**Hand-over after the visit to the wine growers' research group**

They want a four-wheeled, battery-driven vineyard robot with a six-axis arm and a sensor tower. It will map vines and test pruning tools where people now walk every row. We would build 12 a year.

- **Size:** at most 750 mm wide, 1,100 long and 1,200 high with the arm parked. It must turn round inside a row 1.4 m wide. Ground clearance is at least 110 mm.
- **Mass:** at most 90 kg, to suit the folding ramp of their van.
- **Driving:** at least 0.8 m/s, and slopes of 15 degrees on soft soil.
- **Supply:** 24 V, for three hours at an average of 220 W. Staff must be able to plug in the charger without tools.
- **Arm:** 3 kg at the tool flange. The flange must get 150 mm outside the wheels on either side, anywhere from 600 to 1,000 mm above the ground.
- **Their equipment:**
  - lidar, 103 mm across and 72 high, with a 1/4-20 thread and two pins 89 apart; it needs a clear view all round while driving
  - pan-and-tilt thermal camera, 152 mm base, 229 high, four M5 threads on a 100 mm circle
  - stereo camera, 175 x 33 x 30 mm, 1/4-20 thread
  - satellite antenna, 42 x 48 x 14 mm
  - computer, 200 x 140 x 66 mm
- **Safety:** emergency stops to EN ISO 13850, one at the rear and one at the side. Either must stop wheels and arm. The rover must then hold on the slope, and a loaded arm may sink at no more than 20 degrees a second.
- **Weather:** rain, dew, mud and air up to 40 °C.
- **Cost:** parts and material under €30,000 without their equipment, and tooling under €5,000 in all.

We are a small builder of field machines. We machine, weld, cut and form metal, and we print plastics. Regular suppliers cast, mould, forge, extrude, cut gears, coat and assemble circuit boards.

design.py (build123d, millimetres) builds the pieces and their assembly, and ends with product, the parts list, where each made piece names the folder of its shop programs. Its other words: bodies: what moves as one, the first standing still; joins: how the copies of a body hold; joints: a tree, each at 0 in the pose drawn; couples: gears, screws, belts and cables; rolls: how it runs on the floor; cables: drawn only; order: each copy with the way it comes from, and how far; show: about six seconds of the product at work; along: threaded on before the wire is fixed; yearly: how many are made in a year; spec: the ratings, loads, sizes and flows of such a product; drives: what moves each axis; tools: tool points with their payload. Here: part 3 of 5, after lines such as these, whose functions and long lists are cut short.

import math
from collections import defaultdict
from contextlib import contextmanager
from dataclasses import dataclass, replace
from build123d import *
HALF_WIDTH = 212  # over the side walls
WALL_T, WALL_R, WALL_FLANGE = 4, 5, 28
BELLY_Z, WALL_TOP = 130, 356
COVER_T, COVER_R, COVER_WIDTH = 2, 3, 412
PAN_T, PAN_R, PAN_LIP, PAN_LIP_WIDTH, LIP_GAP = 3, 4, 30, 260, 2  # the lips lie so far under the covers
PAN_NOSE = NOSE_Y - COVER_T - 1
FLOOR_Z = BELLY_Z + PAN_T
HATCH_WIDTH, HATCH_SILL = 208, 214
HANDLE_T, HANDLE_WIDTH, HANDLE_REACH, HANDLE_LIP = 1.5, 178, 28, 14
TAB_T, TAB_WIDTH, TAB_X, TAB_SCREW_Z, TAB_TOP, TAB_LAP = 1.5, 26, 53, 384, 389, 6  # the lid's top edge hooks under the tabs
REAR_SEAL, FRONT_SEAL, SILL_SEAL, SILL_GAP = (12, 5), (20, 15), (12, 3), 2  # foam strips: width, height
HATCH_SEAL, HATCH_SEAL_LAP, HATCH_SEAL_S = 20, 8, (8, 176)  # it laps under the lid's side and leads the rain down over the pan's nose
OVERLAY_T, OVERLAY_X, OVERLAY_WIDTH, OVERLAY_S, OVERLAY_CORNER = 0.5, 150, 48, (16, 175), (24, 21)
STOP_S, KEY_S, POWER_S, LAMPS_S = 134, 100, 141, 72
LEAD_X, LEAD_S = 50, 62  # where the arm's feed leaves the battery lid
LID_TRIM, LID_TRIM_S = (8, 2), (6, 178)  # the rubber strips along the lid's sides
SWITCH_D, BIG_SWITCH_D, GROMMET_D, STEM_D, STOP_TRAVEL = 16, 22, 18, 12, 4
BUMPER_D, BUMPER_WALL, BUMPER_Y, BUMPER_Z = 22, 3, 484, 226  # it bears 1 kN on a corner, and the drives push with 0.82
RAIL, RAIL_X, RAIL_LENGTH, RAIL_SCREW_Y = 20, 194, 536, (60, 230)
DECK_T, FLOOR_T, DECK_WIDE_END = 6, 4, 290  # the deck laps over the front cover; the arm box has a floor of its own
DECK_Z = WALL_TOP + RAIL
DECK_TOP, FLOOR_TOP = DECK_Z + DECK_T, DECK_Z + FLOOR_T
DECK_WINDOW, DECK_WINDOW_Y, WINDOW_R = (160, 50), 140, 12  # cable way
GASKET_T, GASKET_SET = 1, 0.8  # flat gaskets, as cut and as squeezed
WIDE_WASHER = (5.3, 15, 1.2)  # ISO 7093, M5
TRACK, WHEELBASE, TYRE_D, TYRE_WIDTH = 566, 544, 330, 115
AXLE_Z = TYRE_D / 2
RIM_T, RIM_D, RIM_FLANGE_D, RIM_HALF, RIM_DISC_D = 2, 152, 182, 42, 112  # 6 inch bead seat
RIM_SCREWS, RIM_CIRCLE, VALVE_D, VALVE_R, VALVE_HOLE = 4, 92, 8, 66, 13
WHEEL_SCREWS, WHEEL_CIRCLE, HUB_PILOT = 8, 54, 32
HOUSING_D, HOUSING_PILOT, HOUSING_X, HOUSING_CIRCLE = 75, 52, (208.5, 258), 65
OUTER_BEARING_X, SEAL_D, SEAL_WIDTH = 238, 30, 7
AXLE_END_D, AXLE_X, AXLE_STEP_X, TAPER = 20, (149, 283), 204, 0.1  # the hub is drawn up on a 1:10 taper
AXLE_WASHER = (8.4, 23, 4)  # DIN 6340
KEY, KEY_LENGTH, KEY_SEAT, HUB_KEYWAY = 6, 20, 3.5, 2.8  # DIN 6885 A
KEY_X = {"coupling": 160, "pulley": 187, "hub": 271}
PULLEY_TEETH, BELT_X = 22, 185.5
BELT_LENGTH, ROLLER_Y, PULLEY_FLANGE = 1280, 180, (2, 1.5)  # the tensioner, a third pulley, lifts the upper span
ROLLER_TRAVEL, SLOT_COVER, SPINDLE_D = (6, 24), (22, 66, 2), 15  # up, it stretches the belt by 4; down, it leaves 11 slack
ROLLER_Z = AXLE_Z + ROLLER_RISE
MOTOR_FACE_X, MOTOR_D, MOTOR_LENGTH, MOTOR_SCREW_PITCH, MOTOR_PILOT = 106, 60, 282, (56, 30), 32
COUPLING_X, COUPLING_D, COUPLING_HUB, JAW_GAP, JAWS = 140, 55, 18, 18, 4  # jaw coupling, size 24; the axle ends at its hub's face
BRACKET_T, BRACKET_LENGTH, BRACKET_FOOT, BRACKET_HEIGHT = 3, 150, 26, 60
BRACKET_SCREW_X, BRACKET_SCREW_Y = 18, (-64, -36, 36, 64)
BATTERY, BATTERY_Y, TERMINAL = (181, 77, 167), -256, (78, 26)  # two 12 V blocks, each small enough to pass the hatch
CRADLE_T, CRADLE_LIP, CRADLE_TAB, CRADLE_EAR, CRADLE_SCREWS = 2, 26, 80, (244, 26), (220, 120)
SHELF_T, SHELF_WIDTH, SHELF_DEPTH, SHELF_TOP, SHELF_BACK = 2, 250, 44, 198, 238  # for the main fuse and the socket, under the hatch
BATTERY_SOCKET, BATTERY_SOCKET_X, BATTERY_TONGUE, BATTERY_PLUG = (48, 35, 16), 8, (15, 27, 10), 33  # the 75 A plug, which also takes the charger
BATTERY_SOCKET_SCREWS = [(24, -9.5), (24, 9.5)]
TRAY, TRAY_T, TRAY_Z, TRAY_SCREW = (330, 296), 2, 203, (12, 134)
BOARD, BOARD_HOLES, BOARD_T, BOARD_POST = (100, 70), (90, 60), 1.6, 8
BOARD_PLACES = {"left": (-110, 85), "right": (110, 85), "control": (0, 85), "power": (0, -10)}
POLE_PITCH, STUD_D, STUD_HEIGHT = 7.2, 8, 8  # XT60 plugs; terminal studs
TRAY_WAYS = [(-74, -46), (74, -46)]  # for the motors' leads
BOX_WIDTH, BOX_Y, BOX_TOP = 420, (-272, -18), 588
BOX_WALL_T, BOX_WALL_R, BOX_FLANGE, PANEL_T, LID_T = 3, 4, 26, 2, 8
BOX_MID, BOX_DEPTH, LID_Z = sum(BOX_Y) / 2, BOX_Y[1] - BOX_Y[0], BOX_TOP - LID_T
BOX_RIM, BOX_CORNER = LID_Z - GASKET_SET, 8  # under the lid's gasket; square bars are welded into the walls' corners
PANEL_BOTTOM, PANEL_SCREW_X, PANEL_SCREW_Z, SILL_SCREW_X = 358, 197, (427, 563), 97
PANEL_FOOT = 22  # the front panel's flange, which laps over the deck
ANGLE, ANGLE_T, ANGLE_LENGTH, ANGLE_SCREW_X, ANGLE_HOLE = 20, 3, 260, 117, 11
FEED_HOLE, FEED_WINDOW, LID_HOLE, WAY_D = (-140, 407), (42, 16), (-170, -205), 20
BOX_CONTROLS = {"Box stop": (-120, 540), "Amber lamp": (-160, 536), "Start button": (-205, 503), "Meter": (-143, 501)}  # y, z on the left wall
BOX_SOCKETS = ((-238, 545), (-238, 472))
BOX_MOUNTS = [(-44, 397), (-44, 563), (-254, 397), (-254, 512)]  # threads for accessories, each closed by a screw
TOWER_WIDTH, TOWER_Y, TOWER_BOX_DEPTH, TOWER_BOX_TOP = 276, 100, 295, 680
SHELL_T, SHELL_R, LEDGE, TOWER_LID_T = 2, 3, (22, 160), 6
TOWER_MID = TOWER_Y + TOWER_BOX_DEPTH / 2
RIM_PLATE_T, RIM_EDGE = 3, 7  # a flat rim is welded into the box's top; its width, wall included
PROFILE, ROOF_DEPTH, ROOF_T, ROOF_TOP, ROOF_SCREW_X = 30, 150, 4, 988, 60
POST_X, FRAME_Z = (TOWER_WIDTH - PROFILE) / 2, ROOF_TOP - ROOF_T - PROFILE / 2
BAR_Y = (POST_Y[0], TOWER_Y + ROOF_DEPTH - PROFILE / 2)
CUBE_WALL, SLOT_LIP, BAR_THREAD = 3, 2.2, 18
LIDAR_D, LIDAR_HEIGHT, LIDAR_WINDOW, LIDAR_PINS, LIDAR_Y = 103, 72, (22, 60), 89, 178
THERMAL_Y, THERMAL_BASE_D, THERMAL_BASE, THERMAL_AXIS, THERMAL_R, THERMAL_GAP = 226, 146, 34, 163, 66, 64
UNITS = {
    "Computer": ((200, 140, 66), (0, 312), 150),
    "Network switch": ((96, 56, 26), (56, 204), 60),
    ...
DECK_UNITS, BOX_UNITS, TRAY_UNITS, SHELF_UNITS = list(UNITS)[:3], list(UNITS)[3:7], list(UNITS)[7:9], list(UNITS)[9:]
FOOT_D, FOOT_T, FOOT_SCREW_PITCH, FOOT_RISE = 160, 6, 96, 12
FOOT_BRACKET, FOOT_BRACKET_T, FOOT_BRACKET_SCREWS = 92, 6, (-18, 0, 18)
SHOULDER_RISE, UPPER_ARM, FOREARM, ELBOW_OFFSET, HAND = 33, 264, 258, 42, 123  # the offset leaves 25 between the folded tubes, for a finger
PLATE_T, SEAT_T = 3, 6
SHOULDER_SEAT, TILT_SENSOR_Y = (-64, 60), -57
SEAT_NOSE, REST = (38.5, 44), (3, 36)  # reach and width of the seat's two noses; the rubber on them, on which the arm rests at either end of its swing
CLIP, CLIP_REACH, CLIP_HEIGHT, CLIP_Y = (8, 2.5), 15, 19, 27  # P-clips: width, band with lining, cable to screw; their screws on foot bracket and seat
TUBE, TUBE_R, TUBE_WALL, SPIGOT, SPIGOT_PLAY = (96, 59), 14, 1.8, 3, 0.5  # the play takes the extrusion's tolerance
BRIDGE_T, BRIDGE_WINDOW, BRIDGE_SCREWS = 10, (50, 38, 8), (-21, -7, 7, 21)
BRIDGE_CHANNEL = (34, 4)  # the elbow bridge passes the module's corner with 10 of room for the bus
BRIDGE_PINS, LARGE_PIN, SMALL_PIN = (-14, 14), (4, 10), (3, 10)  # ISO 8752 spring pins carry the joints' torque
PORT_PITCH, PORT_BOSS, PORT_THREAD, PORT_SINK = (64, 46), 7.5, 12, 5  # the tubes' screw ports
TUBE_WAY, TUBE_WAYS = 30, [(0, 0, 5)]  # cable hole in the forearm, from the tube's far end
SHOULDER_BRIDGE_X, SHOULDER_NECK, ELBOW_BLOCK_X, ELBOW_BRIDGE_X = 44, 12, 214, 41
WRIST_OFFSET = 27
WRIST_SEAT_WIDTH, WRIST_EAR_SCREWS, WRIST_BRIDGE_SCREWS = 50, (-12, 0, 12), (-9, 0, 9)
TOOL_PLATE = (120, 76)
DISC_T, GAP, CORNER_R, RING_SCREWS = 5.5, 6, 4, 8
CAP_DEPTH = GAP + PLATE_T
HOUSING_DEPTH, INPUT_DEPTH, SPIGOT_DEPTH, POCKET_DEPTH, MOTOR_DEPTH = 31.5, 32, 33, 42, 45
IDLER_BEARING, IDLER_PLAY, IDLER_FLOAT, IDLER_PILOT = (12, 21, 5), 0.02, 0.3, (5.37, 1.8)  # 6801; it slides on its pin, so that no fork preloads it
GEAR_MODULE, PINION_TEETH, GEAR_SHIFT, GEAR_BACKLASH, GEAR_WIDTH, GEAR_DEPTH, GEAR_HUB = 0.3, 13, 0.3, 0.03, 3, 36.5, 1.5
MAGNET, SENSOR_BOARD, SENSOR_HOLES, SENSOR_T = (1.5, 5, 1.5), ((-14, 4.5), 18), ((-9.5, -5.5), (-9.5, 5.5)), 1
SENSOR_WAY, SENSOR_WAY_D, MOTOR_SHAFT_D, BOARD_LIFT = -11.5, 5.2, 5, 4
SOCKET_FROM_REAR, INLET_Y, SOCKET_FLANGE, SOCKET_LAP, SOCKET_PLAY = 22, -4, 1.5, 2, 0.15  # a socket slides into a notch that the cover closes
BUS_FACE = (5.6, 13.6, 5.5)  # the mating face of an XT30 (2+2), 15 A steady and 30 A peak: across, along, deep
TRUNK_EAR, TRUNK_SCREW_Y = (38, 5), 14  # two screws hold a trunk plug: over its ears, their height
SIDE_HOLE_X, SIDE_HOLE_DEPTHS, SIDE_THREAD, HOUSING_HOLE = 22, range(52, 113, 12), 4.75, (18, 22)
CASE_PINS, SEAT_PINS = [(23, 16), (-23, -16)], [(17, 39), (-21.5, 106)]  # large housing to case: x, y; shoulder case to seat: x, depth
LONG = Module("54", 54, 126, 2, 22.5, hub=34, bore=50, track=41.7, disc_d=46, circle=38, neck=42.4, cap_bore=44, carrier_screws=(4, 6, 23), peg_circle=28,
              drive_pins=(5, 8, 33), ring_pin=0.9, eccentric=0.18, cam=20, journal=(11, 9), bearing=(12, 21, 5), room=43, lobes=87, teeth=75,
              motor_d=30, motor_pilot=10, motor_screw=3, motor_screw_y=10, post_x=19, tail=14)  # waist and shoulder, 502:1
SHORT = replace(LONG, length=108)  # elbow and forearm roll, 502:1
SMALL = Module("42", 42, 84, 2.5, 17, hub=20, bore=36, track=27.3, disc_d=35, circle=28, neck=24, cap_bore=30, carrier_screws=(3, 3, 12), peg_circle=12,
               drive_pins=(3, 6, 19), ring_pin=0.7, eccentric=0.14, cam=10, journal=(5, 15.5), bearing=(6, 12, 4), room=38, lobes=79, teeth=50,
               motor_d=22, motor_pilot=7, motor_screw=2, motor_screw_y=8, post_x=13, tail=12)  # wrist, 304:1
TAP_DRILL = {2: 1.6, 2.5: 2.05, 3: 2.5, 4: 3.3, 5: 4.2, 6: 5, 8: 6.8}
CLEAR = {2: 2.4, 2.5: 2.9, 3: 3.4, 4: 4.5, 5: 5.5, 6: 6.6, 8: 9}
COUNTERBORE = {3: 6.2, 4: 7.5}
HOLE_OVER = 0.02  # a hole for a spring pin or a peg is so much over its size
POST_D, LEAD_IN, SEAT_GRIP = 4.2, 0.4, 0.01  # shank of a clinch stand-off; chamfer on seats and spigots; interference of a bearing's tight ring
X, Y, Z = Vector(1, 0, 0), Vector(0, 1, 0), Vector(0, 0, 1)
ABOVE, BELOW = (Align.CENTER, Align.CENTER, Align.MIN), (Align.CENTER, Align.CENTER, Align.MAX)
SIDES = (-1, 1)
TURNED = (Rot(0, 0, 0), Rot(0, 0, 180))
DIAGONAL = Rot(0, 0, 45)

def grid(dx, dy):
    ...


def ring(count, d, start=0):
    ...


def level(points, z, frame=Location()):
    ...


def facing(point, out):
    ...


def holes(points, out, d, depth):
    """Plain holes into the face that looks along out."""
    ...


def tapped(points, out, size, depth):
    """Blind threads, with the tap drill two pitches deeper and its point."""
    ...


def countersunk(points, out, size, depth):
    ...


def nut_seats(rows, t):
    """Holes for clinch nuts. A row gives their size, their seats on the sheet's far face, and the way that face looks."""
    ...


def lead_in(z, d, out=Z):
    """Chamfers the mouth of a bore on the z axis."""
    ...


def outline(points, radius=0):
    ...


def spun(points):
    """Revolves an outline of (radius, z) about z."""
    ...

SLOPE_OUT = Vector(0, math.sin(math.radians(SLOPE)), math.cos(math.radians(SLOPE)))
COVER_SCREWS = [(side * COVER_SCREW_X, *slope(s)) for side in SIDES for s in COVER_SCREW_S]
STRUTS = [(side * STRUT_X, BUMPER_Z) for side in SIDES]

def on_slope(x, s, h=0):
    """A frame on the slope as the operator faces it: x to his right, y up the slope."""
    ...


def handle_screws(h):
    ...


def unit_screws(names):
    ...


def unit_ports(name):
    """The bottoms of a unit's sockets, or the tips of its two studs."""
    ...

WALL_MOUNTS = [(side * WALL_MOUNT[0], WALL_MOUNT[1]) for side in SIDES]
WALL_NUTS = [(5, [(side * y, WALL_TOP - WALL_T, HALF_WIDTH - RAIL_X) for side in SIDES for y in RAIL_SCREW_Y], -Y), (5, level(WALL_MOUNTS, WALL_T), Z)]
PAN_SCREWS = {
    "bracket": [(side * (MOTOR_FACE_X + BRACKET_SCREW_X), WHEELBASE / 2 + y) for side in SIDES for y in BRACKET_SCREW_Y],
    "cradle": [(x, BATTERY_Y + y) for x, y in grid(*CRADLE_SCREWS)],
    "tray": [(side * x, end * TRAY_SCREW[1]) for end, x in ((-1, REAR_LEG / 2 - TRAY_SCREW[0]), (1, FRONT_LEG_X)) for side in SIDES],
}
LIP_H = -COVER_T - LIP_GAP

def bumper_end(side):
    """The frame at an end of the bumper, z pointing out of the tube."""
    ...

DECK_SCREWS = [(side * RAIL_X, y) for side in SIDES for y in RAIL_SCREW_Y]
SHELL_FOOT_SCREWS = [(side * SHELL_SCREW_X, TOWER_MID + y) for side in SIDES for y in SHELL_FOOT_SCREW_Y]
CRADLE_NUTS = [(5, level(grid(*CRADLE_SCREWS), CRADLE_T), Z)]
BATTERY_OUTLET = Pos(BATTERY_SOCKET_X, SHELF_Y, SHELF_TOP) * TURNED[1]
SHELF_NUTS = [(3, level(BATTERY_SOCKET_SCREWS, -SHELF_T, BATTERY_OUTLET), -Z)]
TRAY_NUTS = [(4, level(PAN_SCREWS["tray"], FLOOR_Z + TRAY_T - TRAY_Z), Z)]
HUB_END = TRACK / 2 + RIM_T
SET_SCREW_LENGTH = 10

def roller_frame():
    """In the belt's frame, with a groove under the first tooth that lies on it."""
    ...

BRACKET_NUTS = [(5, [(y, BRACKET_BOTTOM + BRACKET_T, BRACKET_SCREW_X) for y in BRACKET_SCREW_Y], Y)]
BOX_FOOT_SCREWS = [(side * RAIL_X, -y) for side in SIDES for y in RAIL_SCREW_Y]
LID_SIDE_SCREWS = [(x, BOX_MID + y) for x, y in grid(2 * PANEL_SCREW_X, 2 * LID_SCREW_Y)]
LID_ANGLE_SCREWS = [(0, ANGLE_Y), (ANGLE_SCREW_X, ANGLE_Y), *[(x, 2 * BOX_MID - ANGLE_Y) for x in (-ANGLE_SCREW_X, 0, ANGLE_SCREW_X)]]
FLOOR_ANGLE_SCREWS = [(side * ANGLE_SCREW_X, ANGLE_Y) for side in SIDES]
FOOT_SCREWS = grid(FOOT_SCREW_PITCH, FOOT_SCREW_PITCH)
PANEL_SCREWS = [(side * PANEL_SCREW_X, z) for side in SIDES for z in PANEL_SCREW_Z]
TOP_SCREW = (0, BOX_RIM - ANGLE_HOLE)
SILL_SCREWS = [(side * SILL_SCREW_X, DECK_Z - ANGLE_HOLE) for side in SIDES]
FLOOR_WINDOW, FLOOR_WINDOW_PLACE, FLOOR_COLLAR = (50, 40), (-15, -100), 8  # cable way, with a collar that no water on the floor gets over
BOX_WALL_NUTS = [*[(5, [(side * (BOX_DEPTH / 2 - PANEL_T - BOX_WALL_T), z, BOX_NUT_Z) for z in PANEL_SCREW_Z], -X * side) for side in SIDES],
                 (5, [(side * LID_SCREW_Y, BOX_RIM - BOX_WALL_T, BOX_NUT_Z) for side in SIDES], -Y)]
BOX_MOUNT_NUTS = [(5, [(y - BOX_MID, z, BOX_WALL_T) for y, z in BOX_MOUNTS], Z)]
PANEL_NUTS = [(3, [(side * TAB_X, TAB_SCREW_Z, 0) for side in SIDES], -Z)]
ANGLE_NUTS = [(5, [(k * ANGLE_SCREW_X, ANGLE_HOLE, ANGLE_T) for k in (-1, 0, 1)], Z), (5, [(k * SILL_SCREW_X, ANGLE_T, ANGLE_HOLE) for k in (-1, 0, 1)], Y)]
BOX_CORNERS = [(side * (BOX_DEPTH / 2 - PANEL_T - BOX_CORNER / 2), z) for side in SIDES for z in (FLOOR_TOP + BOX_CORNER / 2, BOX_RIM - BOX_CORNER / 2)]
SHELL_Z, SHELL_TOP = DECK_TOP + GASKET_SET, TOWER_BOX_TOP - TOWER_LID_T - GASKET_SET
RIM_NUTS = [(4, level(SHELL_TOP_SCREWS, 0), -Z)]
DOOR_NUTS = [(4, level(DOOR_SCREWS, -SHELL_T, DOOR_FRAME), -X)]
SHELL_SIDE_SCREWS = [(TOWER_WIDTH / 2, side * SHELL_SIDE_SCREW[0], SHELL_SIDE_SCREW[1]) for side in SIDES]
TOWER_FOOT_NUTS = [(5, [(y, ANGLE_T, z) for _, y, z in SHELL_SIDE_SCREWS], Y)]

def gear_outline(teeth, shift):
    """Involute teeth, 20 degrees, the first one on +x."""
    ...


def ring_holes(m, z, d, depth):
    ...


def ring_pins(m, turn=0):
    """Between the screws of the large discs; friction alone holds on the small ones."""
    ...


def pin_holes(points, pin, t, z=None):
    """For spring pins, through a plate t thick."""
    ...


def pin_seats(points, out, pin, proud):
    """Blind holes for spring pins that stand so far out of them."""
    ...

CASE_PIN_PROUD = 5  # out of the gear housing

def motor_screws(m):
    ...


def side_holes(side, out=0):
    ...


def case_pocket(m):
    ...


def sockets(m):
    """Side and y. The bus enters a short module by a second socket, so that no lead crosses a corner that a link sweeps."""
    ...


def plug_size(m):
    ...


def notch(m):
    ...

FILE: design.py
def make_motor_case(m):
    rear, wall = m.length - PLATE_T, MOTOR_DEPTH - POCKET_DEPTH
    with BuildPart() as case:
        with BuildSketch(Plane.XY.offset(-HOUSING_DEPTH)):
            RectangleRounded(m.side, m.side, CORNER_R)
        extrude(amount=HOUSING_DEPTH - rear)
        extrude(Plane.XY.offset(-MOTOR_DEPTH) * case_pocket(m), MOTOR_DEPTH - rear, mode=Mode.SUBTRACT)
        holes([(0, 0, 0)], Z, m.room, POCKET_DEPTH)
        lead_in(-HOUSING_DEPTH, m.room)
        for points, d in (([(m.centres, 0)], m.motor_pilot), (motor_screws(m), CLEAR[m.motor_screw]), (SENSOR_HOLES, 2), ([(SENSOR_WAY, 0)], SENSOR_WAY_D)):
            holes(level(points, -POCKET_DEPTH, DIAGONAL), Z, d, wall)
        tapped(level(m.corners, -HOUSING_DEPTH), Z, 3, 6.5)
        tapped(level(m.corners, -rear), -Z, 3, 6)
        with Locations(*[(side * m.side / 2, y, SOCKET_FROM_REAR - m.length + notch(m)[1]) for side, y in sockets(m)]):
            Box(2 * m.wall + 2, notch(m)[0], m.length, align=BELOW, mode=Mode.SUBTRACT)
        if m.large:
            pin_seats(level(CASE_PINS, -HOUSING_DEPTH), Z, LARGE_PIN, LARGE_PIN[1] - CASE_PIN_PROUD)
        if m is LONG:
            for side in SIDES:
                tapped(side_holes(side), Y * side, 3, SIDE_THREAD)
            pin_seats([(x, -m.side / 2, -depth) for x, depth in SEAT_PINS], -Y, SMALL_PIN, SEAT_T)
    return case.part


def make_motor(m):
    """Can, winding and encoder; the front face is z = 0."""
    r, length = m.motor_d / 2, m.length - MOTOR_DEPTH - m.tail
    shaft, gap = MOTOR_SHAFT_D / 2 + 0.03, 0.25 * m.motor_d + 0.4
    with BuildPart() as motor:
        spun([(0, -length), (r - 1, -length), (r - 1, 5 - length), (r, 5 - length), (r, 0), (m.motor_pilot / 2, 0), (m.motor_pilot / 2, 2), (shaft, 2),
              (shaft, -6), (gap, -6), (gap, 8 - length), (shaft, 8 - length), (shaft, 3 - length), (0, 3 - length)])
        holes([(0, y, 0) for _, y in motor_screws(m)], Z, m.motor_screw, 4.5)
    return motor.part


def make_motor_rotor(m):
    length, shaft, core, teeth = m.length - MOTOR_DEPTH - m.tail, MOTOR_SHAFT_D / 2, 0.25 * m.motor_d, MOTOR_DEPTH - GEAR_DEPTH - 0.5
    with BuildPart() as rotor:
        spun([(0, 3.5 - length), (shaft, 3.5 - length), (shaft, 8.1 - length), (core, 8.1 - length), (core, -6.1), (shaft, -6.1), (shaft, teeth), (0, teeth)])
        extrude(Plane.XY.offset(teeth) * gear_outline(PINION_TEETH, GEAR_SHIFT), GEAR_WIDTH + 0.6)  # the pinion is cut on the shaft
    return rotor.part


def plug_section():
    (w, length, _), key = BUS_FACE, 1.6
    return outline([(-w / 2, -length / 2), (w / 2, -length / 2), (w / 2, length / 2 - key), (w / 2 - key, length / 2), (-w / 2, length / 2)])


TRUNK_SCREWS = [(0, side * TRUNK_SCREW_Y) for side in SIDES]


def make_bus_socket(m):
    """z = 0 is the case's face, and y points to the cover. Its two flanges hold the wall between them; its leads and board plugs go in through the open end."""
    (width, reach), rear, inside = notch(m), SOCKET_FROM_REAR - PLATE_T - SOCKET_PLAY, m.wall + SOCKET_PLAY
    front, layer = reach + SOCKET_LAP, (Align.CENTER, Align.MIN, Align.MAX)
    with BuildPart() as socket:
        with Locations((0, -front, SOCKET_FLANGE)):
            Box(plug_size(m)[0], front + rear, SOCKET_FLANGE, align=layer)
        with Locations((0, -reach, 0)):
            Box(width - SOCKET_PLAY, reach + rear, inside, align=layer)
        with Locations((0, -front, -inside)):
            Box(width + 2 * SOCKET_LAP - 1, front + BUS_FACE[1] / 2 + 1, 1, align=layer)
        Box(BUS_FACE[0] + 2, BUS_FACE[1] + 2, BUS_FACE[2] + 1 - SOCKET_FLANGE, align=BELOW)
        extrude(Plane.XY.offset(SOCKET_FLANGE) * plug_section(), -BUS_FACE[2], mode=Mode.SUBTRACT)
        if m is LONG:
            holes(level(TRUNK_SCREWS, SOCKET_FLANGE), Z, 3, SOCKET_FLANGE + inside + 1)
    return socket.part


def make_bus_plug(m):
    """Moulded on the cables that come and go, which are spliced inside it; z = 0 is the socket's face."""
    w, length, h = plug_size(m)
    with BuildPart() as plug:
        with BuildSketch():
            RectangleRounded(w, length, 2)
        extrude(amount=h)
        chamfer(plug.edges().group_by(Axis.Z)[-1], 1.2)
        extrude(plug_section(), 0.2 - BUS_FACE[2])
        if m is LONG:
            with BuildSketch():
                SlotOverall(TRUNK_EAR[0], 10, rotation=90)
            extrude(amount=TRUNK_EAR[1])
            holes(level(TRUNK_SCREWS, TRUNK_EAR[1]), Z, CLEAR[3], TRUNK_EAR[1])
    return plug.part


def make_sensor_board():
    (x0, x1), width = SENSOR_BOARD
    with BuildPart() as board:
        with BuildSketch():
            with Locations(((x0 + x1) / 2, 0)):
                RectangleRounded(x1 - x0, width, 2)
        extrude(amount=SENSOR_T)
        holes(level(SENSOR_HOLES, SENSOR_T), Z, 2.2, SENSOR_T)
    return board.part


def board_posts(m):
    return [(0, side * m.post_x) for side in SIDES]


def servo_board_size(m):
    return m.side - 2 * m.wall - 2, m.motor_d / 2


def make_servo_board(m):
    side, corner = servo_board_size(m)
    with BuildPart() as board:
        with BuildSketch():
            RectangleRounded(side, side, corner)
        extrude(amount=BOARD_T)
        holes(level(board_posts(m), BOARD_T), Z, 2.7, BOARD_T)
    return board.part


def bridge_end(x, z=0):
    """Screws and pins in the end of a bridge that begins at x."""
    return [[(x + BRIDGE_T / 2, z + step) for step in steps] for steps in (BRIDGE_SCREWS, BRIDGE_PINS)]


def elbow_cheek():
    """Outline, screws and pins of the plates that tie the elbow module to the upper arm, in the arm's directions."""
    tip, x0, bottom = SHORT.side / math.sqrt(2), ELBOW_BLOCK_X - UPPER_ARM, -TUBE[1] / 2 - ELBOW_OFFSET
    corners = [(tip, 0), (0, tip), (x0, x0 + tip), (x0, bottom), (bottom + tip, bottom)]
    return corners, *bridge_end(x0, -ELBOW_OFFSET)


ELBOW_ROLL = 135  # the elbow module stands on its corner
WRIST_EAR = SMALL.side / 2 + SEAT_T / 2
IDLER_NUTS = [(4, [(0, 0, PLATE_T)], Z)]

def make_end_plate(m, cover, ear=None):
    """The cap that clamps the output bearing, or the rear cover; with an ear it also ties the module to its link."""
    h = m.side / 2
    with BuildPart() as plate:
        if ear == "elbow":
            corners, screws, pins = [[tuple(p)[:2] for p in level([(x, -z) for x, z in points], 0, Rot(0, 0, -ELBOW_ROLL))] for points in elbow_cheek()]
            extrude(outline(corners[::-1], CORNER_R), PLATE_T)
            pin_holes(pins, LARGE_PIN, PLATE_T)
        else:
            reach, screws = (WRIST_EAR + 5, [(x, -WRIST_EAR) for x in WRIST_EAR_SCREWS]) if ear else (h, [])
            extrude(outline([(-h, -reach), (h, -reach), (h, h), (-h, h)], CORNER_R), PLATE_T)
        holes(level(m.corners + screws, PLATE_T), Z, CLEAR[3], PLATE_T)
        if cover:
            holes(level(board_posts(m), PLATE_T), Z, POST_D, PLATE_T)
            nut_seats(IDLER_NUTS, PLATE_T)
        else:
            holes([(0, 0, PLATE_T)], Z, m.cap_bore, PLATE_T)
    return plate.part


def make_idler_disc(m):
    """z = 0 is the face of the rear cover."""
    r, seat, low = m.disc_d / 2, (IDLER_BEARING[1] - SEAT_GRIP) / 2, GAP - IDLER_BEARING[2]
    with BuildPart() as disc:
        spun([(seat - 1, low / 2), (r, low / 2), (r, GAP - LEAD_IN), (r - LEAD_IN, GAP), (seat, GAP), (seat, low), (seat - 1, low)])
        lead_in(GAP, 2 * seat)
        ring_holes(m, GAP, 3, GAP)
    return disc.part


IDLER_BORE, IDLER_TOP = 4.1, GAP + IDLER_FLOAT + 1


def make_idler_pin():
    """Its pilot enters the cover's nut hole."""
    r, (pilot, length), neck = (IDLER_BEARING[0] - IDLER_PLAY) / 2, IDLER_PILOT, GAP + IDLER_FLOAT
    with BuildPart() as pin:
        spun([(IDLER_BORE / 2, -length), (pilot / 2, -length), (pilot / 2, 0), (r - LEAD_IN, 0), (r, LEAD_IN), (r, neck), (r + 1, neck), (r + 1, IDLER_TOP),
              (IDLER_BORE / 2, IDLER_TOP)])
    return pin.part


# ================================================================ arm frames
FOOT_BRACKET_Y = LONG.side / 2 + FOOT_BRACKET_T / 2
FOOT_UNDER_SCREWS = [(x, side * FOOT_BRACKET_Y) for side in SIDES for x in FOOT_BRACKET_SCREWS]
WAIST_HEIGHT = FOOT_RISE + LONG.length
SEAT_SCREWS = [(side * x, depth - LONG.span / 2) for side in SIDES for x, depth in (HOUSING_HOLE, (SIDE_HOLE_X, SIDE_HOLE_DEPTHS[-1]))]
SEAT_PIN_PLACES = [(x, depth - LONG.span / 2) for x, depth in SEAT_PINS]
PORTS = grid(*PORT_PITCH)
UPPER_TUBE = (SHOULDER_BRIDGE_X + BRIDGE_T + SHOULDER_NECK, ELBOW_BLOCK_X)
FORE_TUBE = (ELBOW_BRIDGE_X + BRIDGE_T, FOREARM - WRIST_OFFSET - CAP_DEPTH)
WRIST_BRIDGE_X = HAND - SMALL.length - SEAT_T
WRIST_SEAT_LENGTH = SMALL.span - 2 * CAP_DEPTH
PLATE_HOLE_D = 16


def make_foot():
    with BuildPart() as foot:
        Cylinder(FOOT_D / 2, FOOT_T, align=ABOVE)
        holes(level(FOOT_SCREWS, FOOT_T), Z, CLEAR[6], FOOT_T)
        countersunk(level(FOOT_UNDER_SCREWS, 0), -Z, 4, FOOT_T)
    return foot.part


def make_foot_bracket():
    """Lies in x and y (height above the foot)."""
    with BuildPart() as bracket:
        with BuildSketch() as plan:
            Rectangle(LONG.side, FOOT_BRACKET, align=(Align.CENTER, Align.MIN))
            fillet(plan.vertices().group_by(Axis.Y)[-1], CORNER_R)
        extrude(amount=FOOT_BRACKET_T)
        holes([(x, WAIST_HEIGHT + z, FOOT_BRACKET_T) for x, _, z in side_holes(1)], Z, CLEAR[3], FOOT_BRACKET_T)
        tapped([(x, 0, FOOT_BRACKET_T / 2) for x in FOOT_BRACKET_SCREWS], -Y, 4, 11.5)
        for side in SIDES:
            tapped([(side * LONG.side / 2, CLIP_HEIGHT, FOOT_BRACKET_T / 2)], X * side, 4, 7)
    return bracket.part


def make_shoulder_seat():
    (y0, y1) = SHOULDER_SEAT
    with BuildPart() as seat:
        with BuildSketch():
            with Locations((0, (y0 + y1) / 2)):
                RectangleRounded(LONG.side, y1 - y0, CORNER_R)
            RectangleRounded(2 * SEAT_NOSE[0], SEAT_NOSE[1], CORNER_R)
        extrude(amount=SEAT_T)
        countersunk(level(ring(RING_SCREWS, LONG.circle), SEAT_T), Z, 3, SEAT_T)
        pin_holes(ring_pins(LONG) + SEAT_PIN_PLACES, SMALL_PIN, SEAT_T)
        holes(level(SEAT_SCREWS, SEAT_T), Z, CLEAR[3], SEAT_T)
        holes([(0, TILT_SENSOR_Y, SEAT_T)], Z, 4, SEAT_T)
        tapped([(-LONG.side / 2, CLIP_Y, SEAT_T / 2)], -X, 4, 7)
    return seat.part


def make_tilt_sensor():
    with BuildPart() as sensor:
        with Locations((0, 0, -20)):
            Box(22, 22, 29, align=BELOW)
        chamfer(sensor.edges().filter_by(Axis.Z), 4)
        spun([(0, -20), (2.6, -20), (2.6, 0), (2, 0), (2, 5), (0, 5)])  # its stem
    return sensor.part


def make_fork_plate(m, reach, low, high, screws, pins=(), window=None, roll=0):
    """A side plate of a pitch joint: the ring of screws at the origin, a bridge's end at x = reach."""
    r = m.disc_d / 2 + 2
    shoulder = high - r * math.sqrt(2) if window else r
    with BuildPart() as plate:
        with BuildSketch():
            Circle(r)
            if window:
                Polygon((-r / math.sqrt(2), r / math.sqrt(2)), (r / math.sqrt(2), -r / math.sqrt(2)), (low + r * math.sqrt(2), low), (reach, low), (reach, high), (shoulder, high), align=None)
                add(outline(window, 2), mode=Mode.SUBTRACT)
            else:
                Polygon((0, -r), (shoulder, low), (reach, low), (reach, high), (shoulder, high), (0, r), align=None)
        extrude(amount=PLATE_T / 2, both=True)
        ring_holes(m, PLATE_T / 2, CLEAR[3], PLATE_T)
        holes(level(screws, PLATE_T / 2), Z, CLEAR[3], PLATE_T)
        pin_holes(ring_pins(m, roll), SMALL_PIN, PLATE_T, PLATE_T / 2)
        pin_holes(pins, LARGE_PIN, PLATE_T, PLATE_T / 2)
        holes([(0, 0, PLATE_T / 2)], Z, PLATE_HOLE_D, PLATE_T)
    return plate.part


SHOULDER_PLATE_END, ELBOW_PLATE_END = bridge_end(SHOULDER_BRIDGE_X), bridge_end(ELBOW_BRIDGE_X, ELBOW_OFFSET)
WRIST_PLATE_SCREWS = [(WRIST_BRIDGE_X + SEAT_T / 2, z) for z in WRIST_BRIDGE_SCREWS]


def make_shoulder_plate():
    return make_fork_plate(LONG, SHOULDER_BRIDGE_X + BRIDGE_T, -TUBE[1] / 2, TUBE[1] / 2, *SHOULDER_PLATE_END)


def make_elbow_plate():
    window = [(21, 21), (36, 21), (36, 40), (29, 40)]
    return make_fork_plate(SHORT, FORE_TUBE[0], ELBOW_OFFSET - TUBE[1] / 2, ELBOW_OFFSET + TUBE[1] / 2, *ELBOW_PLATE_END, window, ELBOW_ROLL)


def make_wrist_plate():
    return make_fork_plate(SMALL, WRIST_BRIDGE_X + SEAT_T + 1.5, -SMALL.side / 2, SMALL.side / 2, WRIST_PLATE_SCREWS)


def tube_section(inset=0):
    with BuildSketch() as section:
        RectangleRounded(TUBE[0] - 2 * inset, TUBE[1] - 2 * inset, TUBE_R - inset)
    return section.sketch


def tube_profile():
    """The extruded section, with four screw ports along its broad walls."""
    with BuildSketch() as hollow:
        add(tube_section(TUBE_WALL))
        with Locations(*[(x, math.copysign(TUBE[1] / 2, y)) for x, y in PORTS]):
            SlotCenterToCenter(TUBE[1] - PORT_PITCH[1], PORT_BOSS, rotation=90, mode=Mode.SUBTRACT)
        roots = [v for v in hollow.vertices() if abs(v.Y) > PORT_PITCH[1] / 2 + 1 and abs(abs(abs(v.X) - PORT_PITCH[0] / 2) - PORT_BOSS / 2) < 0.01]
        fillet(roots, 1)
    with BuildSketch() as profile:
        add(tube_section())
        add(hollow.sketch, mode=Mode.SUBTRACT)
        with Locations(*PORTS):
            Circle(TAP_DRILL[4] / 2, mode=Mode.SUBTRACT)
    return profile.sketch


def make_arm_tube(length, way=False):
    with BuildPart() as tube:
        extrude(tube_profile(), length)
        holes(level(PORTS, length), Z, 4, PORT_THREAD)
        holes(level(PORTS, 0), -Z, 4, PORT_THREAD)
        if way:
            holes([(-TUBE[0] / 2, 0, length - TUBE_WAY)], -X, GROMMET_D, TUBE_WALL)
    return tube.part


def tube_spigot():
    """Two pilots that enter the tube's round ends, clear of its screw ports."""
    with BuildSketch() as pilots:
        add(tube_section(TUBE_WALL + SPIGOT_PLAY))
        Rectangle(PORT_PITCH[0] + PORT_BOSS + 2, TUBE[1], mode=Mode.SUBTRACT)
        fillet(pilots.vertices().filter_by(lambda v: abs(v.X) < PORT_PITCH[0] / 2 + PORT_BOSS), 1)
    return pilots.sketch


def bridge_pins(x):
    return [(x, y, BRIDGE_T / 2) for y in BRIDGE_PINS]


def make_bridge(width, neck=0, channel=False):
    """Closes an arm tube and spans the side plates."""
    seat = BRIDGE_T + neck
    with BuildPart() as bridge:
        Box(width, TUBE[1], BRIDGE_T, align=ABOVE)
        if neck:
            extrude(tube_section(), seat)
        extrude(tube_spigot(), seat + SPIGOT)
        chamfer(bridge.edges().group_by(Axis.Z)[-1], LEAD_IN)
        with BuildSketch():
            RectangleRounded(*BRIDGE_WINDOW)
        extrude(amount=seat, mode=Mode.SUBTRACT)
        if channel:
            Box(BRIDGE_CHANNEL[0], TUBE[1], BRIDGE_CHANNEL[1], align=(Align.CENTER, Align.MAX, Align.MIN), mode=Mode.SUBTRACT)
        holes(level(PORTS, 0), -Z, CLEAR[4], seat)
        holes(level(PORTS, 0), -Z, COUNTERBORE[4], PORT_SINK)
        for side in SIDES:
            tapped([(side * width / 2, y, BRIDGE_T / 2) for y in BRIDGE_SCREWS], X * side, 3, 8)
            holes(bridge_pins(side * width / 2), X * side, LARGE_PIN[0] + HOLE_OVER, width / 2)  # a punch drives the pins through into the window
    return bridge.part


def make_forearm_nose():
    """Stands in for the cap of the forearm's module, and closes the tube; z = 0 is its inner face."""
    with BuildPart() as nose:
        extrude(tube_section(), PLATE_T)
        extrude(tube_spigot(), SPIGOT, dir=-Z)
        chamfer(nose.edges().group_by(Axis.Z)[0], LEAD_IN)
        holes([(0, 0, PLATE_T)], Z, SHORT.cap_bore, PLATE_T)
        holes(level(SHORT.corners, PLATE_T), Z, CLEAR[3], PLATE_T)
        holes(level(PORTS, PLATE_T), Z, CLEAR[4], PLATE_T)
    return nose.part


def make_wrist_seat():
    with BuildPart() as seat:
        Box(WRIST_SEAT_LENGTH, WRIST_SEAT_WIDTH, SEAT_T, align=ABOVE)
        countersunk(level(ring(RING_SCREWS, SHORT.circle), SEAT_T), Z, 3, SEAT_T)
        pin_holes(ring_pins(SHORT), SMALL_PIN, SEAT_T)
        for side in SIDES:
            tapped([(side * WRIST_SEAT_LENGTH / 2, y, SEAT_T / 2) for y in WRIST_EAR_SCREWS], X * side, 3, 8)
    return seat.part


def make_wrist_bridge():
    with BuildPart() as bridge:
        Box(SMALL.span, SMALL.side, SEAT_T, align=ABOVE)
        holes(level(SMALL.corners, SEAT_T), Z, CLEAR[3], SEAT_T)
        for side in SIDES:
            tapped([(side * SMALL.span / 2, y, SEAT_T / 2) for y in WRIST_BRIDGE_SCREWS], X * side, 3, 8)
    return bridge.part


def make_tool_plate():
    w, h = TOOL_PLATE
    with BuildPart() as plate:
        with BuildSketch():
            RectangleRounded(w, h, 4)
            with Locations(*[(side * (w / 2 - 18), 0) for side in SIDES]):
                SlotCenterToCenter(h - 36, CLEAR[6], rotation=90, mode=Mode.SUBTRACT)  # for the 1/4-20 screws of two canopy cameras
        extrude(amount=PLATE_T)
        ring_holes(SMALL, PLATE_T, CLEAR[3], PLATE_T)
    return plate.part


# ================================================================ where each copy sits, on which body, and in what order it goes on
PLACES, BODIES, SCREWS = defaultdict(list), defaultdict(list, chassis=[]), {}
STEPS, JOINS, JOINTS, COUPLES, DRIVES, WHEELS, CABLES = [[]], [], [], [], [], [], []
WORLD, HANGING = Location(), Rot(0, 180, 0)
FRONT, REAR = TURNED


def xyz(vector):
    return [round(v, 4) for v in vector]


def way_of(frame, way):
    return xyz((frame * Pos(way)).position - frame.position)


def copy(piece, place, body="chassis"):
    PLACES[piece].append(place)
    BODIES[body].append(name := f"{piece}-{len(PLACES[piece])}")
    return name


def step(copies, frame, way, travel, *onward):
    """onward: further straight moves, on the way out of the product."""
    path = [way_of(frame, way * travel), *map(xyz, onward)]
    STEPS[-1].append({"put": copies, **({"path": path} if onward else {"from": way_of(frame, way), "travel": travel})})
    return copies


def put(piece, place, body="chassis", way=Z, travel=60):
    """One copy, brought in along a direction of its own frame."""
    return step([copy(piece, place, body)], place, way, travel)[0]


def put_all(piece, places, body="chassis", way=Z, travel=60):
    return step([copy(piece, p, body) for p in places], places[0], way, travel)


def screws(kind, size, length, frame, points, out, body="chassis", onward=()):
    SCREWS[name := f"{kind} screw M{size}x{length}"] = kind, size, length
    return step([copy(name, frame * facing(p, out), body) for p in points], frame, out, length + 4, *onward)


@contextmanager
def aside(name, frame=WORLD, way=Z, travel=400, path=None):
    """What is put inside this block is built on the bench, and then fitted as one."""
    STEPS.append([])
    yield
    group = {"group": name, "steps": STEPS.pop()}
    STEPS[-1] += [group, {"put": ["@" + name], **({"path": path} if path else {"from": way_of(frame, way), "travel": travel})}]


def join(how, first, *others):
    JOINS.extend([first, other, how] for other in others)


def put_with_nuts(piece, place, rows, body="chassis", way=Z, travel=60):
    """A sheet whose clinch nuts are pressed in on the bench."""
    with aside(f"{piece.lower()} {len(PLACES[piece]) + 1}", place, way, travel):
        clinch(sheet := put(piece, place, body), place, rows, body)
    return sheet


def clinch(sheet, place, rows, body="chassis"):
    for size, points, out in rows:
        join("press", sheet, *put_all(f"Clinch nut M{size}", [place * facing(p, out) for p in points], body, travel=5))


def spring_pins(size, holder, frame, points, out, body):
    """Driven in until their ends lie at the points."""
    d, length = size
    join("press", holder, *put_all(f"Spring pin {d}x{length}", [frame * facing(p, out) * Pos(0, 0, -length) for p in points], body, travel=length + 4))


def hinge(name, on, moves, frame, **more):
    JOINTS.append({"name": name, "type": "hinge", "on": on, "moves": moves, "at": xyz(frame.position), "axis": way_of(frame, Z), **more})


def ball_bearing(name, place, inner, outer, way=Z, travel=40):
    return step([copy(f"{name} inner ring", place, inner), copy(f"{name} outer ring", place, outer)], place, way, travel)


def panel_device(pieces, place, t, d=SWITCH_D):
    name, *head = pieces
    step([copy(name, place), *[copy(piece, place * Pos(0, 0, 5), name.lower()) for piece in head]], place, Z, 40)
    if head:
        hinge(name.lower(), "chassis", name.lower(), place * Pos(0, 0, 2) * HANGING, type="slide", range=[0, STOP_TRAVEL])  # a twist unlatches it
    put(f"Panel nut M{d}", place * Pos(0, 0, -t), way=-Z, travel=35)


def screw_down(names, floor, t):
    units = [put(name, floor * Pos(*UNITS[name][1], 0)) for name in names]
    screws("Button", 4, max(10, t + 6), floor, level(unit_screws(names), -t), -Z)
    return units


def board_on_posts(piece, place, post, points, size, body="chassis"):
    """Clinch stand-offs in a sheet, whose far face is z = 0 of place, and a board on them."""
    name, length = post
    posts = put_all(name, [place * Pos(x, y) for x, y in points], body, -Z, 20)
    put(piece, place * Pos(0, 0, length), body, travel=30)
    screws("Button", size, 6, place, level(points, length + BOARD_T), Z, body)
    return posts


def set_screw(at, x, body, *onward):
    """Bears on a key."""
    step([copy("Set screw", at * facing((AXLE_END_D / 2 - KEY_SEAT + KEY + SET_SCREW_LENGTH, 0, x), X), body)], at, X, 25, *onward)


def unit_place(name):
    return Vector(*UNITS[name][1], TRAY_Z if name in TRAY_UNITS else SHELF_TOP if name in SHELF_UNITS else FLOOR_TOP if name in BOX_UNITS else DECK_TOP)


def port(name, k):
    return unit_ports(name)[k] + unit_place(name)


# ---------------------------------------------------------------- tub and wheel drives
pan = put("Belly pan", WORLD)
for turn in TURNED:
    at = turn * Plane.YZ.offset(-HALF_WIDTH).location
    join("weld", pan, put_with_nuts("Side wall", at, WALL_NUTS, way=-Z))  # TIG fillets inside the tub
    screws("Button", 5, 8, at, level(WALL_MOUNTS, 0), -Z)
join("snap", pan, *(catches := put_all("Catch socket", [REAR * facing(p, SLOPE_OUT) for p in handle_screws(LIP_H)], travel=20)))
with aside("fuse shelf", path=[[0, 45, 0], [0, 0, 300]]):
    clinch(put("Fuse shelf", WORLD), WORLD, SHELF_NUTS)
    fuse, = screw_down(SHELF_UNITS, Pos(0, 0, SHELF_TOP), SHELF_T)
    socket = put("Battery socket", BATTERY_OUTLET)
    screws("Cap", 3, 20, BATTERY_OUTLET, level(BATTERY_SOCKET_SCREWS, BATTERY_SOCKET[2]), Z)
for turn, end, shelf in zip(TURNED, (1, -1), (0, SHELF_T)):
    put_all("Bumper strut", [turn * Plane((x, PAN_NOSE, z), x_dir=X, z_dir=Y).location for x, z in STRUTS])
    screws("Cap", 6, 16, turn, [(x, PAN_NOSE - PAN_T - shelf, z) for x, z in STRUTS], -Y, onward=(-Y * end * 40, Z * 200))

AXLES = {(side, end): Plane((0, end * WHEELBASE / 2, AXLE_Z), x_dir=Z, z_dir=X * side).location for side in SIDES for end in SIDES}
SIDE_NAME, END_NAME = {-1: "left", 1: "right"}, {-1: "rear", 1: "front"}
for side in SIDES:
    for end in SIDES:
        at, wheel = AXLES[side, end], f"{SIDE_NAME[side]} {END_NAME[end]} wheel"
        hinge(wheel, "chassis", wheel, Plane((side * TRACK / 2, end * WHEELBASE / 2, AXLE_Z), z_dir=-X).location)
        with aside(wheel + " axle", at, Z, 100):  # each ring is pushed home by a sleeve on that ring, so no force passes the balls
            housing = put("Axle housing", at)
            with aside(wheel + " shaft", at, Z, 140):
                axle = put("Axle", at, wheel)
                _, outer = ball_bearing("Axle bearing", at * Pos(0, 0, OUTER_BEARING_X), wheel, "chassis", -Z, 110)
                put("Bearing spacer", at, wheel, -Z, 100)
            join("press", housing, outer, put("Shaft seal", at * Pos(0, 0, HOUSING_X[1] - SEAL_WIDTH)))
            ball_bearing("Axle bearing", at * Pos(0, 0, HOUSING_X[0]), wheel, "chassis", -Z, 80)
            join("snap", axle, put("Circlip", at * Pos(0, 0, HOUSING_X[0]), wheel, -Z))
            put_all("Key", [at * Pos(0, 0, x) for name, x in KEY_X.items() if end > 0 or name != "coupling"], wheel, X, 30)
        screws("Button", 5, 16, at, level(ring(4, HOUSING_CIRCLE, 45), HALF_WIDTH - WALL_T), -Z, onward=(-X * side * 40, Z * 300))
    front, rear, roller = (f"{SIDE_NAME[side]} {name}" for name in ("front wheel", "rear wheel", "tensioner"))
    loop, at = TURNED[side < 0] * Pos(BELT_X, 0, AXLE_Z) * Plane.YZ.location, facing((side * (HALF_WIDTH - WALL_T), side * ROLLER_Y, ROLLER_Z), -X * side)
    middle = loop * roller_frame()
    # The pulleys are laid into the slack belt and slid on with it; each set screw is tightened with its axle turned, from between the spans.
    # To change a belt: let the tensioner down, slide the gearmotor 40 inboard off its coupling, and draw hub and pulleys off.
    with aside(f"{SIDE_NAME[side]} belt", way=-X * side, travel=60):
        pulleys = {end: copy("Pulley", AXLES[side, end] * Pos(0, 0, BELT_X), wheel) for end, wheel in zip(SIDES, (rear, front))}
        step([*pulleys.values()], WORLD, Z, 60)
        for end, wheel in zip(SIDES, (rear, front)):
            set_screw(AXLES[side, end], KEY_X["pulley"], wheel)
        tensioner = step([copy("Tensioner spindle", at), copy("Tensioner roller", middle, roller)], at, Z, 60)
        STEPS[-1].append({"put": [belt := copy("Belt", loop)], "in_place": "wound"})
    COUPLES.append({"follows": rear, "drive": front, "between": [pulleys[-1], pulleys[1]], "belt": belt})
    put("Slot cover", Plane((side * HALF_WIDTH, side * ROLLER_Y, ROLLER_Z), x_dir=Z, z_dir=X * side).location, travel=20)
    screws("Hex", 8, 16, at, [(0, 0, -WALL_T - SLOT_COVER[2])], -Z)  # a spanner reaches it between wall and tyre
    hinge(roller, "chassis", roller, Plane(middle.position, z_dir=-X).location)
    COUPLES.append({"follows": roller, "drive": front, "between": [tensioner[1], pulleys[1]], "belt": belt})
    coupling, hub_middle = AXLES[side, 1] * Pos(0, 0, COUPLING_X), (JAW_GAP + COUPLING_HUB) / 2
    put("Coupling hub", coupling, front, -Z, 30)
    set_screw(coupling, hub_middle, front)
    put("Coupling spider", coupling, front, -Z, 30)
    put("Motor shim", Pos(side * (MOTOR_FACE_X + BRACKET_SCREW_X), WHEELBASE / 2, FLOOR_Z), way=-X * side, travel=30)
    at = Plane((side * MOTOR_FACE_X, WHEELBASE / 2, AXLE_Z), x_dir=Y * side, z_dir=X * side).location
    with aside(f"{SIDE_NAME[side]} gearmotor", path=[[-22 * side, 0, 0], [0, 0, 300]]):
        motor = step([copy("Gearmotor", at * TURNED[side < 0]), copy("Gearmotor shaft", AXLES[side, 1] * Pos(0, 0, MOTOR_FACE_X), front)], at, Z, 60)
        put_with_nuts("Motor bracket", at, BRACKET_NUTS)
        screws("Button", 5, 12, at, level(grid(*MOTOR_SCREW_PITCH), BRACKET_T), Z)
        put("Coupling hub", coupling * Rot(180, 0, 0), front, -Z, 30)
        set_screw(coupling, -hub_middle, front)
    DRIVES.append({"joint": front, "by": motor, "rated": 33, "peak": 68, "speed": 348, "brake": True})
# Each gearmotor is shimmed and shifted until a straight edge across both hubs shows under 0.1 (the coupling takes 0.2); then these are tightened.
put_all("Wide washer", [facing(p, -Z) for p in level(PAN_SCREWS["bracket"], BELLY_Z)], travel=10)
screws("Button", 5, 12, WORLD, level(PAN_SCREWS["bracket"], BELLY_Z - WIDE_WASHER[2]), -Z)

# ---------------------------------------------------------------- battery and equipment bay
# To change the blocks: pull the plug, open the buckle, take the leads off, and lift each block over the rear lip and out of the hatch.
CRADLE = Pos(0, BATTERY_Y, FLOOR_Z)
BLOCKS = [CRADLE * Pos(0, end * BATTERY[1] / 2, CRADLE_T) * REAR for end in (1, -1)]
FRONT_PLUS, FRONT_MINUS, REAR_PLUS, REAR_MINUS = ((at * Pos(side * TERMINAL[0], TERMINAL[1], BATTERY[2] + STUD_HEIGHT)).position for at in BLOCKS for side in SIDES)
with aside("battery cradle"):
    clinch(cradle := put("Battery cradle", CRADLE), CRADLE, CRADLE_NUTS)
screws("Button", 5, 8, WORLD, level(PAN_SCREWS["cradle"], BELLY_Z), -Z)
front_block, rear_block = (put("Battery", at, travel=300) for at in BLOCKS)
STEPS[-1].append({"put": [strap := copy("Battery strap", CRADLE)], "in_place": "threaded"})
join("tie", cradle, strap)
for holder, stud, way in ((front_block, FRONT_PLUS, -X), (front_block, FRONT_MINUS, X), (rear_block, REAR_PLUS, -Y), (rear_block, REAR_MINUS, X),
                          (fuse, port("Main fuse", 0), -X), (fuse, port("Main fuse", 1), Y)):
    join("press", holder, put("Terminal boot", Plane(stud - Z * STUD_HEIGHT, x_dir=way, z_dir=Z).location, travel=12))
plugged = step([copy("Battery plug", BATTERY_OUTLET * Pos(BATTERY_SOCKET[0], 0, BATTERY_SOCKET[2] / 2))], BATTERY_OUTLET, X, 20, Y * 24, Z * 300)
join("press", socket, *plugged)  # its sprung contacts hold it, and a hand pulls it
BASE_BOARDS = {"left": "Wheel driver board", "right": "Wheel driver board", "control": "Control board", "power": "Power board"}
with aside("equipment bay"):
    clinch(tray := put("Board tray", Pos(0, 0, TRAY_Z)), Pos(0, 0, TRAY_Z), TRAY_NUTS)
    for key, piece in BASE_BOARDS.items():
        join("press", tray, *board_on_posts(piece, Pos(*BOARD_PLACES[key], TRAY_Z - TRAY_T), ("Tray stand-off", BOARD_POST), grid(*BOARD_HOLES), 3))
    screw_down(TRAY_UNITS, Pos(0, 0, TRAY_Z), TRAY_T)
    join("snap", tray, *put_all("Grommet", [Pos(x, y, TRAY_Z) for x, y in TRAY_WAYS], travel=20))
screws("Button", 4, 8, WORLD, level(PAN_SCREWS["tray"], BELLY_Z), -Z)

# ---------------------------------------------------------------- deck and arm box
put_all("Deck rail", [Pos(side * RAIL_X, 0, WALL_TOP + RAIL / 2) * Plane.XZ.location for side in SIDES], way=Y)
with aside("box floor"):
    join("snap", put("Box floor", Pos(0, 0, DECK_Z)), put("Floor edge guard", Pos(*FLOOR_WINDOW_PLACE, FLOOR_TOP), travel=20))
    put_with_nuts("Box angle", Pos(0, BOX_Y[0] + PANEL_T, DECK_Z) * HANGING, ANGLE_NUTS)
    screws("Button", 5, 10, WORLD, level(FLOOR_ANGLE_SCREWS, FLOOR_TOP), Z)
    screw_down(BOX_UNITS, Pos(0, 0, FLOOR_TOP), FLOOR_T)
for piece, turn, nuts in zip(("Box control wall", "Box wall"), TURNED, (BOX_WALL_NUTS + BOX_MOUNT_NUTS, BOX_WALL_NUTS)):
    at = Pos(0, BOX_MID) * turn * Plane.YZ.offset(-BOX_WIDTH / 2).location
    with aside(piece.lower(), at, Y, 220):
        join("weld", wall := put(piece, at), *put_all("Box corner", [at * Pos(*p) for p in BOX_CORNERS], way=-Z, travel=30))  # TIG all round, dressed flush
        clinch(wall, at, nuts)
screws("Button", 5, 8, WORLD, [(-BOX_WIDTH / 2, y, z) for y, z in BOX_MOUNTS], -X)
screws("Cap", 5, 35, WORLD, level(BOX_FOOT_SCREWS, FLOOR_TOP + BOX_WALL_T), Z)


def on_box(y, z):
    return Plane((-BOX_WIDTH / 2, y, z), x_dir=-Y, z_dir=-X).location


join("glue", "Box control wall-1", put("Box stop plate", on_box(*BOX_CONTROLS["Box stop"]), travel=20))
panel_device(["Box stop", "Box stop head"], on_box(*BOX_CONTROLS["Box stop"]), BOX_WALL_T, BIG_SWITCH_D)
for piece, place in [*list(BOX_CONTROLS.items())[1:], *[("Box socket", p) for p in BOX_SOCKETS]]:
    panel_device([piece], on_box(*place), BOX_WALL_T)
with aside("box lid"):
    join("snap", lid := put("Box lid", Pos(0, 0, LID_Z)), put("Box lid grommet", Pos(*LID_HOLE, BOX_TOP), travel=20))
    join("glue", lid, put("Box gasket", Pos(0, 0, LID_Z - GASKET_T), way=-Z, travel=20))
    for turn in TURNED:
        put_with_nuts("Box angle", Pos(0, BOX_MID, BOX_RIM) * turn * Pos(0, PANEL_T - BOX_DEPTH / 2) * HANGING, ANGLE_NUTS)
    screws("Button", 5, 14, WORLD, level(LID_ANGLE_SCREWS, BOX_TOP), Z)
screws("Button", 5, 14, WORLD, level(LID_SIDE_SCREWS, BOX_TOP), Z)
REAR_PANEL, FRONT_PANEL = (Pos(0, BOX_MID) * turn * Plane.XZ.offset(BOX_DEPTH / 2 - PANEL_T).location for turn in TURNED)
panel = put_with_nuts("Box rear panel", REAR_PANEL, PANEL_NUTS)
screws("Button", 5, 8, REAR_PANEL, level(PANEL_SCREWS + SILL_SCREWS, PANEL_T), Z)
put("Wide washer", REAR_PANEL * Pos(*TOP_SCREW, PANEL_T), travel=10)
screws("Button", 5, 10, REAR_PANEL, level([TOP_SCREW], PANEL_T + WIDE_WASHER[2]), Z)
join("snap", panel, put("Feed entry", REAR_PANEL * Pos(*FEED_HOLE, PANEL_T), travel=20))
join("glue", panel, put("Rear seal", Pos(0, BOX_Y[0], PANEL_BOTTOM + REAR_SEAL[1] / 2) * Plane.XZ.location, travel=20))

with aside("deck", path=[[0, 10, 0], [0, 0, 450]]):
    join("snap", deck := put("Deck", Pos(0, 0, DECK_Z)), put("Deck edge guard", Pos(0, DECK_WINDOW_Y, DECK_TOP), travel=20))
    join("glue", deck, put("Front seal", Pos(0, (RAIL_LENGTH + FRONT_SEAL[0]) / 2, DECK_Z) * HANGING, travel=20))
    join("glue", deck, put("Tower foot gasket", Pos(0, 0, DECK_TOP), travel=20))
    screw_down(DECK_UNITS, Pos(0, 0, DECK_TOP), DECK_T)
screws("Button", 5, 35, WORLD, level(DECK_SCREWS, DECK_TOP), Z)
with aside("box front", path=[[0, 30, 0], [0, 0, 300]]):
    sill = Pos(0, BOX_Y[1] - PANEL_T + PANEL_FOOT - SILL_SEAL[0] / 2 - 2, DECK_TOP + SILL_GAP) * HANGING
    join("glue", put("Box front panel", FRONT_PANEL), put("Sill seal", sill, travel=20))
screws("Button", 5, 8, FRONT_PANEL, level([*PANEL_SCREWS, TOP_SCREW], PANEL_T), Z)

# ---------------------------------------------------------------- covers, bumpers and wheels
put("Front cover", FRONT, way=Y, travel=200)
with aside("rear cover", REAR, Y, 200):
    cover = put("Rear cover", REAR)
    for side in SIDES:
        overlay = put(f"{SIDE_NAME[side].title()} overlay", REAR * on_slope(side * OVERLAY_X, 0))
        join("glue", cover, overlay)
        join("glue", cover, put("Hatch seal", REAR * on_slope(side * HATCH_WIDTH / 2, sum(HATCH_SEAL_S) / 2, -COVER_T) * TURNED[side < 0], way=-Z, travel=20))
    join("glue", "Left overlay-1", put("Panel stop plate", REAR * on_slope(-OVERLAY_X, STOP_S, OVERLAY_T), travel=20))
    for pieces, side, s in ((["Panel stop", "Panel stop head"], -1, STOP_S), (["Key switch"], -1, KEY_S), (["Power button"], 1, POWER_S)):
        panel_device(pieces, REAR * on_slope(side * OVERLAY_X, s, OVERLAY_T), OVERLAY_T + COVER_T)
    join("glue", overlay, put("Lamp panel", REAR * on_slope(OVERLAY_X, LAMPS_S, OVERLAY_T)))
# The lid opens by hand: its lip lifts the studs out of their sockets, and it slides down from under the tabs, to lie aside on its slack leads.
with aside("battery lid", REAR, SLOPE_OUT, 60):
    join("snap", lid := put("Battery lid", REAR), put("Battery lid grommet", REAR * on_slope(-LEAD_X, LEAD_S), travel=20))
    join("glue", lid, *put_all("Lid trim", [REAR * on_slope(side * (HATCH_WIDTH - 2 - LID_TRIM[0]) / 2, sum(LID_TRIM_S) / 2) for side in SIDES], travel=20))
    put("Lid handle", REAR, way=SLOPE_OUT)
    screws("Button", 4, 10, REAR, handle_screws(HANDLE_T), SLOPE_OUT)
    for catch, point in zip(catches, handle_screws(-COVER_T)):
        join("snap", catch, put("Ball stud", REAR * facing(point, SLOPE_OUT), way=-Z, travel=12))
put_all("Lid tab", [REAR * Pos(side * TAB_X, 0) for side in SIDES], way=Y)
screws("Cap", 3, 6, REAR, [(side * TAB_X, TAB_T - BOX_Y[0], TAB_SCREW_Z) for side in SIDES], Y)
for turn in TURNED:
    screws("Button", 4, 8, turn, COVER_SCREWS, SLOPE_OUT)
for turn in TURNED:
    at = turn * Pos(0, BUMPER_Y, BUMPER_Z)
    with aside(("front" if turn is FRONT else "rear") + " bumper", turn, Y, 60):
        bumper = put("Bumper", at)
        for side in SIDES:
            join("press", bumper, put("Tube plug", at * bumper_end(side), travel=20))
    screws("Button", 6, 35, turn, [(x, BUMPER_Y + BUMPER_D / 2, z) for x, z in STRUTS], Y)

for (side, end), at in AXLES.items():
    wheel = f"{SIDE_NAME[side]} {END_NAME[end]} wheel"
    put("Hub", at, wheel)
    put("Axle washer", at * Pos(0, 0, HUB_END), wheel)
    screws("Button", 8, 20, at, [(0, 0, HUB_END + AXLE_WASHER[2])], Z, wheel)
    with aside(wheel, at, Z, 120):
        middle = at * Pos(0, 0, TRACK / 2)
        tyre, _ = step([copy("Tyre", Pos(middle.position) * Plane.YZ.location, wheel), copy("Tyre valve", middle, wheel)], at, Z, 60)
        WHEELS.append([wheel, tyre])
        join("press", tyre, *[put("Rim half", middle * flip, wheel, travel=80) for flip in (WORLD, HANGING)])
        halves = ring(RIM_SCREWS, RIM_CIRCLE, 45)  # these hold the halves against the air when the wheel is off
        screws("Button", 5, 12, middle, level(halves, RIM_T), Z, wheel)
        put_all("Lock nut M5", [middle * facing(p, -Z) for p in level(halves, -RIM_T)], wheel, travel=15)
    screws("Cap", 5, 12, at, level(ring(WHEEL_SCREWS, WHEEL_CIRCLE), HUB_END), Z, wheel)

# ---------------------------------------------------------------- tower
with aside("tower box"):
    shells, at = [Pos(0, TOWER_MID, SHELL_Z) * turn for turn in TURNED], Pos(0, 0, SHELL_TOP - RIM_PLATE_T)
    walls = put_with_nuts("Tower door shell", shells[0], DOOR_NUTS, way=X), put("Tower shell", shells[1], way=X)
    join("weld", *walls)  # TIG at two corners, and round the rim
    join("weld", put_with_nuts("Tower rim", at, RIM_NUTS), *walls)
    for at in shells:
        put_with_nuts("Tower foot", at * Pos(TOWER_WIDTH / 2 - SHELL_T, 0) * Rot(0, 0, 90), TOWER_FOOT_NUTS, way=-Z)
        screws("Button", 5, 8, at, SHELL_SIDE_SCREWS, X)
screws("Button", 5, 10, WORLD, level(SHELL_FOOT_SCREWS, SHELL_Z + ANGLE_T), Z)
THERMAL, LIDAR = Pos(0, THERMAL_Y, TOWER_BOX_TOP), Pos(0, LIDAR_Y, ROOF_TOP)
CUBES = [Pos(x, y, FRAME_Z) * Rot(0, 0, 90 * k) for k, (x, y) in enumerate(((-POST_X, BAR_Y[0]), (POST_X, BAR_Y[0]), (POST_X, BAR_Y[1]), (-POST_X, BAR_Y[1])))]
CUBE_SEAT, FRAME_UNDER = PROFILE / 2 - CUBE_WALL, FRAME_Z - PROFILE / 2


def cube_screw(k, way):
    screws("Button", 8, 16, CUBES[k], [way * CUBE_SEAT], -way)
